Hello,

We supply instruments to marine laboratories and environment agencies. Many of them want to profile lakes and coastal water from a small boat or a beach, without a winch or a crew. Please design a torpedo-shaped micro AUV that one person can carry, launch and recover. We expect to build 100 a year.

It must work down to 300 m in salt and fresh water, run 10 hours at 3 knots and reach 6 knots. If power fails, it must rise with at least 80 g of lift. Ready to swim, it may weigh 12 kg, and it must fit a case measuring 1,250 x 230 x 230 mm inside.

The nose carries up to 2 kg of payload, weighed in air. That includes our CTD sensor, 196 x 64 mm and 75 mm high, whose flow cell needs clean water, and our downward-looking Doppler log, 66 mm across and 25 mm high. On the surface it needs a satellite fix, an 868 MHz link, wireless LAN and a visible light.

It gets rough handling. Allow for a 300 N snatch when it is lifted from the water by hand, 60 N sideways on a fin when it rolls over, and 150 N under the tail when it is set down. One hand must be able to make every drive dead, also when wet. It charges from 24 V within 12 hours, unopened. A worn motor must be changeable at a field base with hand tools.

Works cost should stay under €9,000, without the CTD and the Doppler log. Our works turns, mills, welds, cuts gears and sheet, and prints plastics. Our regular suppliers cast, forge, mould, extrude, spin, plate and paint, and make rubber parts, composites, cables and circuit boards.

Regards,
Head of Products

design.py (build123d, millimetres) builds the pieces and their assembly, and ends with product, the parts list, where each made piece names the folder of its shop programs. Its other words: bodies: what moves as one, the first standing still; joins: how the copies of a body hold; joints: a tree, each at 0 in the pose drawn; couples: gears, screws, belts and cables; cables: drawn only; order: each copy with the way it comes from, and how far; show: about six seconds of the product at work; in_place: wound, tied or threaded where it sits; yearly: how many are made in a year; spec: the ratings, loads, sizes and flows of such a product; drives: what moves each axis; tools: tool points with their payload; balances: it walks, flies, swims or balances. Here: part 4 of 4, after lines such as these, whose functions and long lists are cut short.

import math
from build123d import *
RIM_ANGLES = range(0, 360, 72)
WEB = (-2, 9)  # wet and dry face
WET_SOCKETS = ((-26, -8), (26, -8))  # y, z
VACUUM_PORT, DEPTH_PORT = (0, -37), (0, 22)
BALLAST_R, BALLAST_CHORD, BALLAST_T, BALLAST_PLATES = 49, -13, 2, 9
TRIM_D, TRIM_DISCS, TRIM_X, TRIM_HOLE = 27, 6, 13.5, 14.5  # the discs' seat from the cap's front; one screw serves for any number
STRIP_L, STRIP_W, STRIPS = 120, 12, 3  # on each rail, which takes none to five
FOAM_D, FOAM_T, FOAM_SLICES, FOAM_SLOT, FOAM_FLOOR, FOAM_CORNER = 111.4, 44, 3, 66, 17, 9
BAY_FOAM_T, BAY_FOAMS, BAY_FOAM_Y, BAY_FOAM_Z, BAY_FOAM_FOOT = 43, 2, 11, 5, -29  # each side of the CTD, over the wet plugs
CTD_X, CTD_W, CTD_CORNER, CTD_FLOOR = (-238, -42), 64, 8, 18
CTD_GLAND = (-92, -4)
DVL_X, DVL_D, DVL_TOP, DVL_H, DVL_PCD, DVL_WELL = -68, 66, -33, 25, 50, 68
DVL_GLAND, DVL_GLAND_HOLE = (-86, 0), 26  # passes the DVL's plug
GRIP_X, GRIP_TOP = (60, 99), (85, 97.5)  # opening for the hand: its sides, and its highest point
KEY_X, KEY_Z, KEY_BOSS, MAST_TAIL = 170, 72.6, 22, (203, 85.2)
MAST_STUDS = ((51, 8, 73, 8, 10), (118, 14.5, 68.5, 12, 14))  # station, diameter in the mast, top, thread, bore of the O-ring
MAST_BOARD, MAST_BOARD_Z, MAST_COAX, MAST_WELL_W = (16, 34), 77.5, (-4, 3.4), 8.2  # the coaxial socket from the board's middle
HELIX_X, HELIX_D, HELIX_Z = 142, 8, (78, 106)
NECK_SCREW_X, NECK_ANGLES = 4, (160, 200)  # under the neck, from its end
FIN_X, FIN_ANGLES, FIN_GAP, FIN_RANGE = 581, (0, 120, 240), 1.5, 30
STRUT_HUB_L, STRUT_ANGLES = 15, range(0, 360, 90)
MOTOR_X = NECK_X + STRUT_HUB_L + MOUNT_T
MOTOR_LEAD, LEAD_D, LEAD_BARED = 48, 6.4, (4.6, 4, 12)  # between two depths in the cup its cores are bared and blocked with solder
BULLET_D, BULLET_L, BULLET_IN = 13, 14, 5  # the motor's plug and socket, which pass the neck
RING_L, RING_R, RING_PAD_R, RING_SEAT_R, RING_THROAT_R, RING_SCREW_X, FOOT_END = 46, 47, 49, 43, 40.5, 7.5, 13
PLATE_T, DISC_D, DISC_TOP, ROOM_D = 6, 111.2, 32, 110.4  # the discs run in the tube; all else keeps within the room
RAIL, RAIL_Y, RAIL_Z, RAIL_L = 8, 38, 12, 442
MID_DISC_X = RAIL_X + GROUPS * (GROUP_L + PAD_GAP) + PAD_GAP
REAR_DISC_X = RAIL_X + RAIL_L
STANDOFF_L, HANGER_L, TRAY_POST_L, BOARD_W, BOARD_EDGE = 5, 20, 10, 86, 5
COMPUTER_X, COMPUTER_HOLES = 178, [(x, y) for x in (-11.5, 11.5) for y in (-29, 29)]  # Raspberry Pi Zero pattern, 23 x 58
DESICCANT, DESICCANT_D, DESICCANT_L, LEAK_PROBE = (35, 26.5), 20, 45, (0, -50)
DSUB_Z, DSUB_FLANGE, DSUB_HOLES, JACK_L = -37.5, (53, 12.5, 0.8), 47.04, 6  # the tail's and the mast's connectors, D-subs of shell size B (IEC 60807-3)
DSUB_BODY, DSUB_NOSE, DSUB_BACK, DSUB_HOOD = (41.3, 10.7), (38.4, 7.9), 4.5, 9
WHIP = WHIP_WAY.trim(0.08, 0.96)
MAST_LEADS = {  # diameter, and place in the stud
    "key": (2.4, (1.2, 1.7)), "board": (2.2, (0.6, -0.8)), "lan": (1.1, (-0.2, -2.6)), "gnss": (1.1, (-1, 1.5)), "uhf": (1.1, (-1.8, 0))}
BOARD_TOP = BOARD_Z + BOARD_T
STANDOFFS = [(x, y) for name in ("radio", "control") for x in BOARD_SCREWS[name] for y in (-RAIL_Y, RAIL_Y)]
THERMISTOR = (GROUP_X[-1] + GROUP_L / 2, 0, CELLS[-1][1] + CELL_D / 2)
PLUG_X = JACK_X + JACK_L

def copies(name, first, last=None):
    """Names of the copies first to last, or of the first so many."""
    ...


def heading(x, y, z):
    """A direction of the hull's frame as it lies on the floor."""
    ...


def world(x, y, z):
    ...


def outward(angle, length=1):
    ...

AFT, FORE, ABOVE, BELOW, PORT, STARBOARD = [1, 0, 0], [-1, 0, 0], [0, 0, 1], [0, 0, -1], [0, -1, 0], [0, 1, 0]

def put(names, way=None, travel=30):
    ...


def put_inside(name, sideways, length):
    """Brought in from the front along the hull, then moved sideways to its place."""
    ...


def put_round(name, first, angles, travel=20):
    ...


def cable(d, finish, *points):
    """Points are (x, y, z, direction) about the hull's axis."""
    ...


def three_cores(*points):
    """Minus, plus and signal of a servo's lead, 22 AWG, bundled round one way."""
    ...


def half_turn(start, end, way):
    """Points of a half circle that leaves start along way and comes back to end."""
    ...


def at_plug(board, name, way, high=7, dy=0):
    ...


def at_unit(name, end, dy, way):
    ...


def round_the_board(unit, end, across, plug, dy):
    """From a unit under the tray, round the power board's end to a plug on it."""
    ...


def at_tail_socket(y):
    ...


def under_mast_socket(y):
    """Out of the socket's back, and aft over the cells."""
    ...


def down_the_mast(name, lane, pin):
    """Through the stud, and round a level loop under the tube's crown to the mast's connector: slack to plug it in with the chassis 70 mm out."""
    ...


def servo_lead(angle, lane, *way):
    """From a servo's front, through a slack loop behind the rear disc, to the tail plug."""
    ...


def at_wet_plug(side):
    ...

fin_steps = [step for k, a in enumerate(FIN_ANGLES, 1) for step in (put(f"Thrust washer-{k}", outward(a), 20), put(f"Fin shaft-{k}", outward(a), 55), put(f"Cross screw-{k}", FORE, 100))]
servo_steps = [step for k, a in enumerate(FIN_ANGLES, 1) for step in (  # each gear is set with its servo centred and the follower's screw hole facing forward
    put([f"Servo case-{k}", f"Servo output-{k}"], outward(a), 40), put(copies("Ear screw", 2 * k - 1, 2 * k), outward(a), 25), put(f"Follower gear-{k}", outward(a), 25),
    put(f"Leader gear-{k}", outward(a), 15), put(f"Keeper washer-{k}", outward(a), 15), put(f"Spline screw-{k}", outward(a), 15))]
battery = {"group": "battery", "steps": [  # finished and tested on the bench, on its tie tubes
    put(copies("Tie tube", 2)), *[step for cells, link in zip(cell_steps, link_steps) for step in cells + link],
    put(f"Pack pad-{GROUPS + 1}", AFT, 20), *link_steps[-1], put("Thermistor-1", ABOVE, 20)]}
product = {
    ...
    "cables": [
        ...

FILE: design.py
        cable(1.2, "black plastic", (THERMISTOR[0] + 4, 0, THERMISTOR[2] + 1, AFT), (MID_DISC_X - 12, -10, 8, AFT), (MID_DISC_X + PLATE_T, -10, 8, AFT), (314, -8, 2, BELOW), (315, 0, -18, BELOW), at_unit("protection", -1, 1, AFT)),
        # protection module to power board, and power board to motor controller
        *[cable(3.6, finish, *round_the_board("protection", -1, y, "battery", dy)) for finish, y, dy in (("red rubber", -19, -3.6), ("black rubber", -12, 3.6))],
        *[cable(3.6, finish, *round_the_board("esc", 1, dy - 7, "esc", dy)) for finish, dy in (("red rubber", -3.6), ("black rubber", 3.6))],
        cable(1.5, "white plastic", at_plug("power", "esc signal", ABOVE), (446, 2, 1, AFT), (455, -2, -8, BELOW), (456, -4, -20, BELOW), at_unit("esc", 1, 12, FORE)),
        cable(3, "grey plastic", at_plug("power", "charger", ABOVE, 9), (448, 24, 7, AFT), (459, 24, -4, BELOW), (459, 24, -18, BELOW), at_unit("charger", 1, 7, FORE)),
        # motor controller and servo outlets to the tail's socket; each outlet's lead has three cores in a sleeve
        *[cable(3, "black rubber", at_unit("esc", 1, dy, AFT), at_tail_socket(y)) for dy, y in ((0.5, -16), (4, -9.5), (7.5, 16))],
        *[cable(3, "orange plastic", at_plug("power", f"servo {k}", ABOVE), (440, y, 6, AFT), (453, y, 6, AFT), (466, 5 * k - 7, -8, BELOW), (467, 5 * k - 7, DSUB_Z + 9, BELOW), at_tail_socket(5 * k - 7))
          for k, y in ((1, -2), (2, 11), (3, 18))],
        # tail plug to the motor's socket, through the servo core: the loop is slack to mate the plug before the tail goes in, and to draw the socket out of the neck
        *[cable(3, "black rubber", (PLUG_X + DSUB_FLANGE[2] + DSUB_HOOD, pin, DSUB_Z, AFT), (506, (pin + y) / 2, -27, (0, (y - pin) / 25, 1)), (506, y, -5, ABOVE), *half_turn((506, y, 20), (525, y, 20), ABOVE),
                *half_turn((525, y, 9.5), (544, y, 9.5), BELOW)[:3], (MOTOR_X - MOTOR_LEAD + BULLET_IN - 2 * BULLET_L, y, 0, AFT)) for pin, y in ((-16, -3.2), (-9.5, 0), (16, 3.2))],
        *three_cores(*servo_lead(FIN_ANGLES[0], 0, (495, 14, 7, FORE), (484, 10, 18, ABOVE))),
        *three_cores(*servo_lead(FIN_ANGLES[1], 1, (496, -8, 9, (-1, 0.4, 0)), (487, 0, 20, ABOVE))),
        *three_cores(*servo_lead(FIN_ANGLES[2], 2, (508, 13, -13, (-1, 0.2, 0.2)), (490, 8, 2, ABOVE), (490, 6, 18, ABOVE))),
        # ribbons between the boards, all under the level of the mast's leads
        cable(1.5, "grey plastic", at_plug("control", "power", ABOVE), (274, -8, 35, AFT), (325, 2, 24, (1, 0.1, -0.5)), at_plug("power", "control", BELOW)),
        cable(1.5, "grey plastic", at_plug("radio", "control", ABOVE), (141, -16, 35, AFT), (150, -14, 35, AFT), at_plug("control", "radio", BELOW)),
        cable(1.5, "grey plastic", at_plug("control", "computer", ABOVE), (195, 0, 35.5, FORE), (COMPUTER_X + 11.5, 0, BOARD_TOP + STANDOFF_L + 3.9, (-0.6, 0, -1))),
        cable(1.6, "blue plastic", (REAR_DISC_X - 6, LEAK_PROBE[0] + 6, LEAK_PROBE[1], FORE), (345, 20, -44, FORE), (324, 22, -22, ABOVE), (322, 23, 18, ABOVE), (302, 23, 35, FORE), (274, 22, 35, FORE), at_plug("control", "leak", BELOW)),
        # in the mast, to its connector: key and charge; LEDs and compass; wireless LAN; satellite antenna; UHF whip
        cable(MAST_LEADS["key"][0], "red plastic", (KEY_X - 13, 0, KEY_Z, FORE), (128, 1, KEY_Z + 2, FORE), *down_the_mast("key", 4.2, -17)),
        cable(MAST_LEADS["board"][0], "white plastic", (MAST_STUDS[1][0], -2.3, MAST_BOARD_Z + 1, BELOW), *down_the_mast("board", -1.2, -2)),
        cable(MAST_LEADS["lan"][0], "black plastic", (MAST_STUDS[1][0] + MAST_COAX[0], -2.6, MAST_BOARD_Z + MAST_BOARD[1] / 2 + MAST_COAX[1], BELOW), (111.8, -2.6, 86, BELOW), (111.8, -2.6, 78, BELOW), *down_the_mast("lan", -3.2, 16)),
        cable(MAST_LEADS["gnss"][0], "black plastic", (HELIX_X, -1.5, HELIX_Z[0], BELOW), (137, -1.8, 73, FORE), (127, -1.5, 72, FORE), *down_the_mast("gnss", 2.1, -12)),
        cable(MAST_LEADS["uhf"][0], "black plastic", (*(WHIP @ 0), AFT), (112, 2.3, 108, (1, 0, -0.2)), (116, 2.3, 102, BELOW), (115, 2.3, 78, BELOW), *down_the_mast("uhf", 0.8, -7)),
        # the mast's socket to the boards
        cable(2.4, "red plastic", under_mast_socket(17), (85, 22, 12, AFT), (150, 26.4, 12, AFT), (270, 26.4, 12, AFT), (292, 24, 18, AFT), (MID_DISC_X + PLATE_T, 24, 18, AFT), (322, 28, 13, AFT), (334, 25, 9, AFT), at_plug("power", "key", BELOW, 9)),
        cable(1.5, "white plastic", under_mast_socket(7), (85, 18, 12, AFT), (112, 18, 12, AFT), (139, 12, 14, AFT), (146, 12, 21, ABOVE), *half_turn((146, 12, 30.5), (156, 12, 30.5), ABOVE)[:-1], at_plug("control", "mast", BELOW)),
        cable(1.1, "black plastic", under_mast_socket(2), (85, 3, 18, AFT), (140, 3, 18, AFT), (146, 3, 24, ABOVE), (158, 4, 34, AFT), (171, 10, 35, AFT), (COMPUTER_X - 1, 12, BOARD_TOP + STANDOFF_L + 3, BELOW)),
        cable(1.1, "black plastic", under_mast_socket(12), (64, 12, 19, ABOVE), (78, 13, 29, AFT), (113, 14, 29, AFT), at_plug("radio", "gnss", BELOW, 2)),
        cable(1.1, "black plastic", under_mast_socket(-6), (64, -6, 19, ABOVE), (74, -6, 29, AFT), at_plug("radio", "uhf", BELOW, 2)),
        # bulkhead to control board; the wet leads, with slack to draw the nose off as far as the plugs' sleeves
        *[cable(1.5, "grey plastic", (WEB[0] + 13, y, z, AFT), (19, y, z + 8, ABOVE), (19, y * 1.05, 14, ABOVE), (27, y * 1.08, 22, AFT), (42, y * 1.12, 22, AFT), (90, y * 1.1, 34, AFT), (197, y, 35, AFT), at_plug("control", name, BELOW))
          for name, (y, z) in zip(("ctd", "dvl"), WET_SOCKETS)],
        cable(1.5, "white plastic", (WEB[0] + 13, *DEPTH_PORT, AFT), (22, 10, 26, (0.6, 1, 0.2)), (42, 29.5, 26, AFT), (90, 25, 35, AFT), (207, 22, 35, AFT), at_plug("control", "depth", BELOW)),
        cable(4, "black rubber", at_wet_plug(-1), *half_turn((-86, -28, -7), (-86, -9, -24), FORE), *half_turn((-62, -4, -27), (-62, -4, -1), AFT), (-77, -4, -1, FORE), (*CTD_GLAND, CTD_FLOOR - 4, ABOVE)),
        cable(4, "black rubber", at_wet_plug(1), *half_turn((-86, 29, -8), (-86, 4, -1), FORE), *half_turn((-46, 4, 12), (-46, 4, -15), AFT), (-72, 2, -15, FORE), (*DVL_GLAND, DVL_TOP + 4, BELOW)),
    ],
    "order": [
        put("Hull tube-1"),
        {"group": "mast", "steps": [
            put("Mast-1"), {"put": ["UHF antenna-1"], "in_place": "threaded"}, put("Mast board-1", BELOW, 70), put("Satellite antenna-1", BELOW, 60), put("Mast plug-1", BELOW, 20), put("Key bush-1", AFT, 50),
            {"group": "key socket", "steps": [put(["Wet socket-3", "Socket insert-3"]), put("Socket O-ring-3", FORE, 20)]}, put("@key socket", AFT, 60),
            put(["Handle stud-1", "Mast stud-1"], BELOW, 30), {"put": ["Mast potting-1"], "in_place": "poured"}, put(["Handle O-ring-1", "Mast O-ring-1"], BELOW, 30)]},
        put("@mast", ABOVE, 30),  # the leads' contacts pass tube, saddle and nut one by one, and snap into their connector afterwards
        *[put_inside(f"{name} {part}-1", (0, 0, -12), 150) for name in ("Mast", "Handle") for part in ("saddle", "nut")],  # tightened from the tube's mouth
        {"group": "tail", "steps": [
            put("Tail cone-1"), *put_round("Shaft seal", 1, FIN_ANGLES), *put_round("Fin bush", 1, FIN_ANGLES), put("Dowel-1", AFT, 20), put("Core dowel-1", FORE, 20),
            {"group": "servo module", "steps": [put("Servo core-1"), *servo_steps]},
            put("@servo module", FORE, 110), put(copies("Plate screw", 3), FORE, 20), *fin_steps,
            {"group": "motor", "steps": [  # changed as one, from outside, after two screws
                put(["Motor base-1", "Motor stator-1", *copies("Motor bush", 2), "Motor lead-1", "Motor rotor-1"]), put("Lead O-ring-1", FORE, 40), put("Motor mount-1", FORE, 60),
                put(copies("Motor screw", 4), FORE, 50), {"put": ["Motor potting-1"], "in_place": "poured"},
                {"group": "struts", "steps": [put("Strut hub-1"), *put_round("Strut insert", 1, STRUT_ANGLES)]}, put("@struts", FORE, 90),
                put("Stem O-ring-1", FORE, 40), put("Stem O-ring-2", FORE, 40), put("Motor plug-1", FORE, 20), put("Motor socket-1", FORE, 20)]},
            put("@motor", AFT, 100), *put_round("Neck screw", 1, NECK_ANGLES),
            put("Hull O-ring-3", FORE, 40), put("Hull O-ring-4", FORE, 40)]},
        {"group": "chassis", "steps": [
            put("Bulkhead-1"), put("Hull O-ring-1", AFT, 30), put("Hull O-ring-2", AFT, 30),
            *[step for k in (1, 2) for step in ({"group": f"socket {k}", "steps": [put([f"Wet socket-{k}", f"Socket insert-{k}"]), put(f"Socket O-ring-{k}", AFT, 20)]}, put(f"@socket {k}", FORE, 40))],
            *[step for k, name in enumerate(("Vacuum plug", "Depth sensor"), 1) for step in ({"group": name, "steps": [put(f"{name}-1"), put(f"Port O-ring-{k}", AFT, 20)]}, put(f"@{name}", FORE, 40))],
            {"group": "rails", "steps": [put("Front disc-1"), put(copies("Rail", 2), AFT, 20), put(copies("Rail screw", 2), FORE, 20)]},
            put("@rails", AFT, 20), put(copies("Disc screw", 2), AFT, 20), put(copies("Tie rod", 2), AFT, 20),
            battery, put("@battery", AFT, RAIL_L + 10),
            put("Middle disc-1", AFT, 200), put(copies("Tie washer", 2), AFT, 20), put(copies("Tie nut", 2), AFT, 20),
            *[step for k, way in enumerate((PORT, STARBOARD), 1) for step in (
                *[put(f"Trim strip-{2 * layer + k}", way, 15) for layer in range(STRIPS)], put(copies("Strip screw", 2 * k - 1, 2 * k), way, 25))],
            put(copies("Board hanger", 4), BELOW, 20), put("Power board-1", BELOW, 50), put(copies("Tray post", 4), BELOW, 20),
            {"group": "tray", "steps": [put("Tray-1"), put(["Battery protection-1", "Motor controller-1", "Charge regulator-1"], BELOW, 20), put(copies("Unit screw", 6), ABOVE, 15)]},
            put("@tray", BELOW, 40), put(copies("Tray screw", 4), BELOW, 40),
            {"group": "rear disc", "steps": [put("Rear disc-1"), put(["Desiccant-1", "Leak probe-1"], FORE, 15), put(["Desiccant screw-1", "Probe screw-1"], AFT, 20),
                                             put("Tail socket-1", AFT, 15), put(copies("Jack post", 2), AFT, 20), put(copies("Jack nut", 2), FORE, 15)]},
            put("@rear disc", AFT, 60), put(copies("Rail screw", 3, 4), AFT, 20),
            {"group": "bridge", "steps": [put("Socket bridge-1"), put("Mast socket-1", ABOVE, 15), put(copies("Jack post", 3, 4), ABOVE, 20), put(copies("Jack nut", 3, 4), BELOW, 15)]},
            put("@bridge", ABOVE, 50), put(copies("Bridge screw", 2), ABOVE, 20), put(copies("Standoff", len(STANDOFFS)), ABOVE, 20),
            {"group": "control", "steps": [put("Control board-1"), put(copies("Computer post", 4), ABOVE, 15), put(copies("Post nut", 4), BELOW, 15), put("Computer-1", ABOVE, 15), put(copies("Computer screw", 4), ABOVE, 15)]},
            put("@control", ABOVE, 40), put("Radio board-1", ABOVE, 40), put(copies("Board screw", len(STANDOFFS)), ABOVE, 20),
            put("Mast connector-1", ABOVE, 30), put(copies("Plug screw", 3, 4), ABOVE, 30)]},  # from above, when the chassis is all but in the tube
        put("@chassis", FORE, 500), *put_round("Rim screw", 1, RIM_ANGLES),
        put("Tail plug-1", AFT, 60), put(copies("Plug screw", 2), AFT, 60),  # on the tail's slack leads, with the tail held behind the tube
        put("@tail", AFT, 60), *put_round("Rim screw", 6, RIM_ANGLES),
        put("Anode-1", FORE, 30), put("Anode screw-1", FORE, 30), put(copies("Ballast stud", 2), FORE, 40), put("Ballast spacer-1", FORE, 40),
        *[put(name, FORE, 40) for name in reversed(copies("Ballast plate", BALLAST_PLATES))], put(copies("Ballast nut", 2), FORE, 30),
        put(["Wet plug-1", "Plug sleeve-1"], FORE, 40), put(["Wet plug-2", "Plug sleeve-2"], FORE, 40),
        {"group": "nose", "steps": [
            put("Nose barrel-1"), put("Barrel insert-1", ABOVE, 20), put(["DVL-1", *copies("DVL transducer", 4)], BELOW, 40), put(copies("DVL screw", 4), ABOVE, 100),
            *[put(name, FORE, 170) for name in reversed(copies("Foam slice", FOAM_SLICES))],
            put(["CTD-1", "CTD pressure port-1"], ABOVE, 60), put("CTD screw-3", ABOVE, 20),
            {"group": "keel", "steps": [put("CTD carrier-1"), put("Keel-1", AFT, 20), put(copies("Keel screw", 2), FORE, 20)]}, put("@keel", FORE, 150), put(copies("CTD screw", 2), FORE, 30),
            *[put(copies("Bay foam", 2 * k + 1, 2 * k + 2), AFT, 110) for k in range(BAY_FOAMS)]]},
        put("@nose", FORE, 90), *put_round("Rim screw", 11, RIM_ANGLES),
        {"group": "cap", "steps": [put("Nose cap-1"), *put_round("Cap insert", 1, RIM_ANGLES), put("Cap foam-1", AFT, 120)]},
        put("@cap", FORE, 30), *put_round("Rim screw", 16, RIM_ANGLES),
        put("Propeller-1", AFT, 60), put(copies("Propeller screw", 2), AFT, 20),
        {"group": "guard", "steps": [put("Guard ring-1"), put("Trim insert-1", FORE, 60), *[put(name, FORE, 60) for name in copies("Trim disc", TRIM_DISCS)], put("Trim screw-1", FORE, 60)]},
        put("@guard", AFT, 80), *put_round("Ring screw", 1, STRUT_ANGLES),
        *[step for k, a in enumerate(FIN_ANGLES, 1) for step in (put(f"Fin-{k}", outward(a), 30), put(f"Fin screw-{2 * k - 1}", outward(a + 90), 15), put(f"Fin screw-{2 * k}", outward(a - 90), 15))],
        put(["Start key-1", "Key sleeve-1"], AFT, 40),
    ],
    "show": [
        {"light": True, "move": {"propeller": 360}, "seconds": 0.8},
        {"move": {"propeller": 1080, "port fin": -25, "starboard fin": 25}, "seconds": 1, "steady": True},
        {"move": {"propeller": 1800, "top fin": 30, "port fin": -15, "starboard fin": -15}, "seconds": 1, "steady": True},
        {"move": {"propeller": 2520, "top fin": -30, "port fin": 15, "starboard fin": 15}, "seconds": 1, "steady": True},
        {"move": {"propeller": 3240, "top fin": 0, "port fin": 30, "starboard fin": -30}, "seconds": 1, "steady": True},
        {"move": {"propeller": 3960, "port fin": 0, "starboard fin": 0}, "seconds": 1, "steady": True},
    ],
    "spec": {
        "size": [None, 1120, None], "grams": 10000, "volts": 14.8, "watts": 60, "run_hours": 10, "ip": 68,
        "loads": [{"on": "Mast-1", "newtons": 300, "way": ABOVE, "at": world(GRIP_TOP[0], 0, GRIP_TOP[1])},  # snatched out of the water by its handle
                  {"on": "Fin-1", "newtons": 60, "way": heading(*PORT), "at": world(FIN_X + 20, 0, 95)},  # rolled on to a fin
                  {"on": "Guard ring-1", "newtons": 150, "way": ABOVE, "at": world(MOTOR_X + RING_L / 2, 0, -RING_PAD_R)}],  # set down on its skid
    },
}
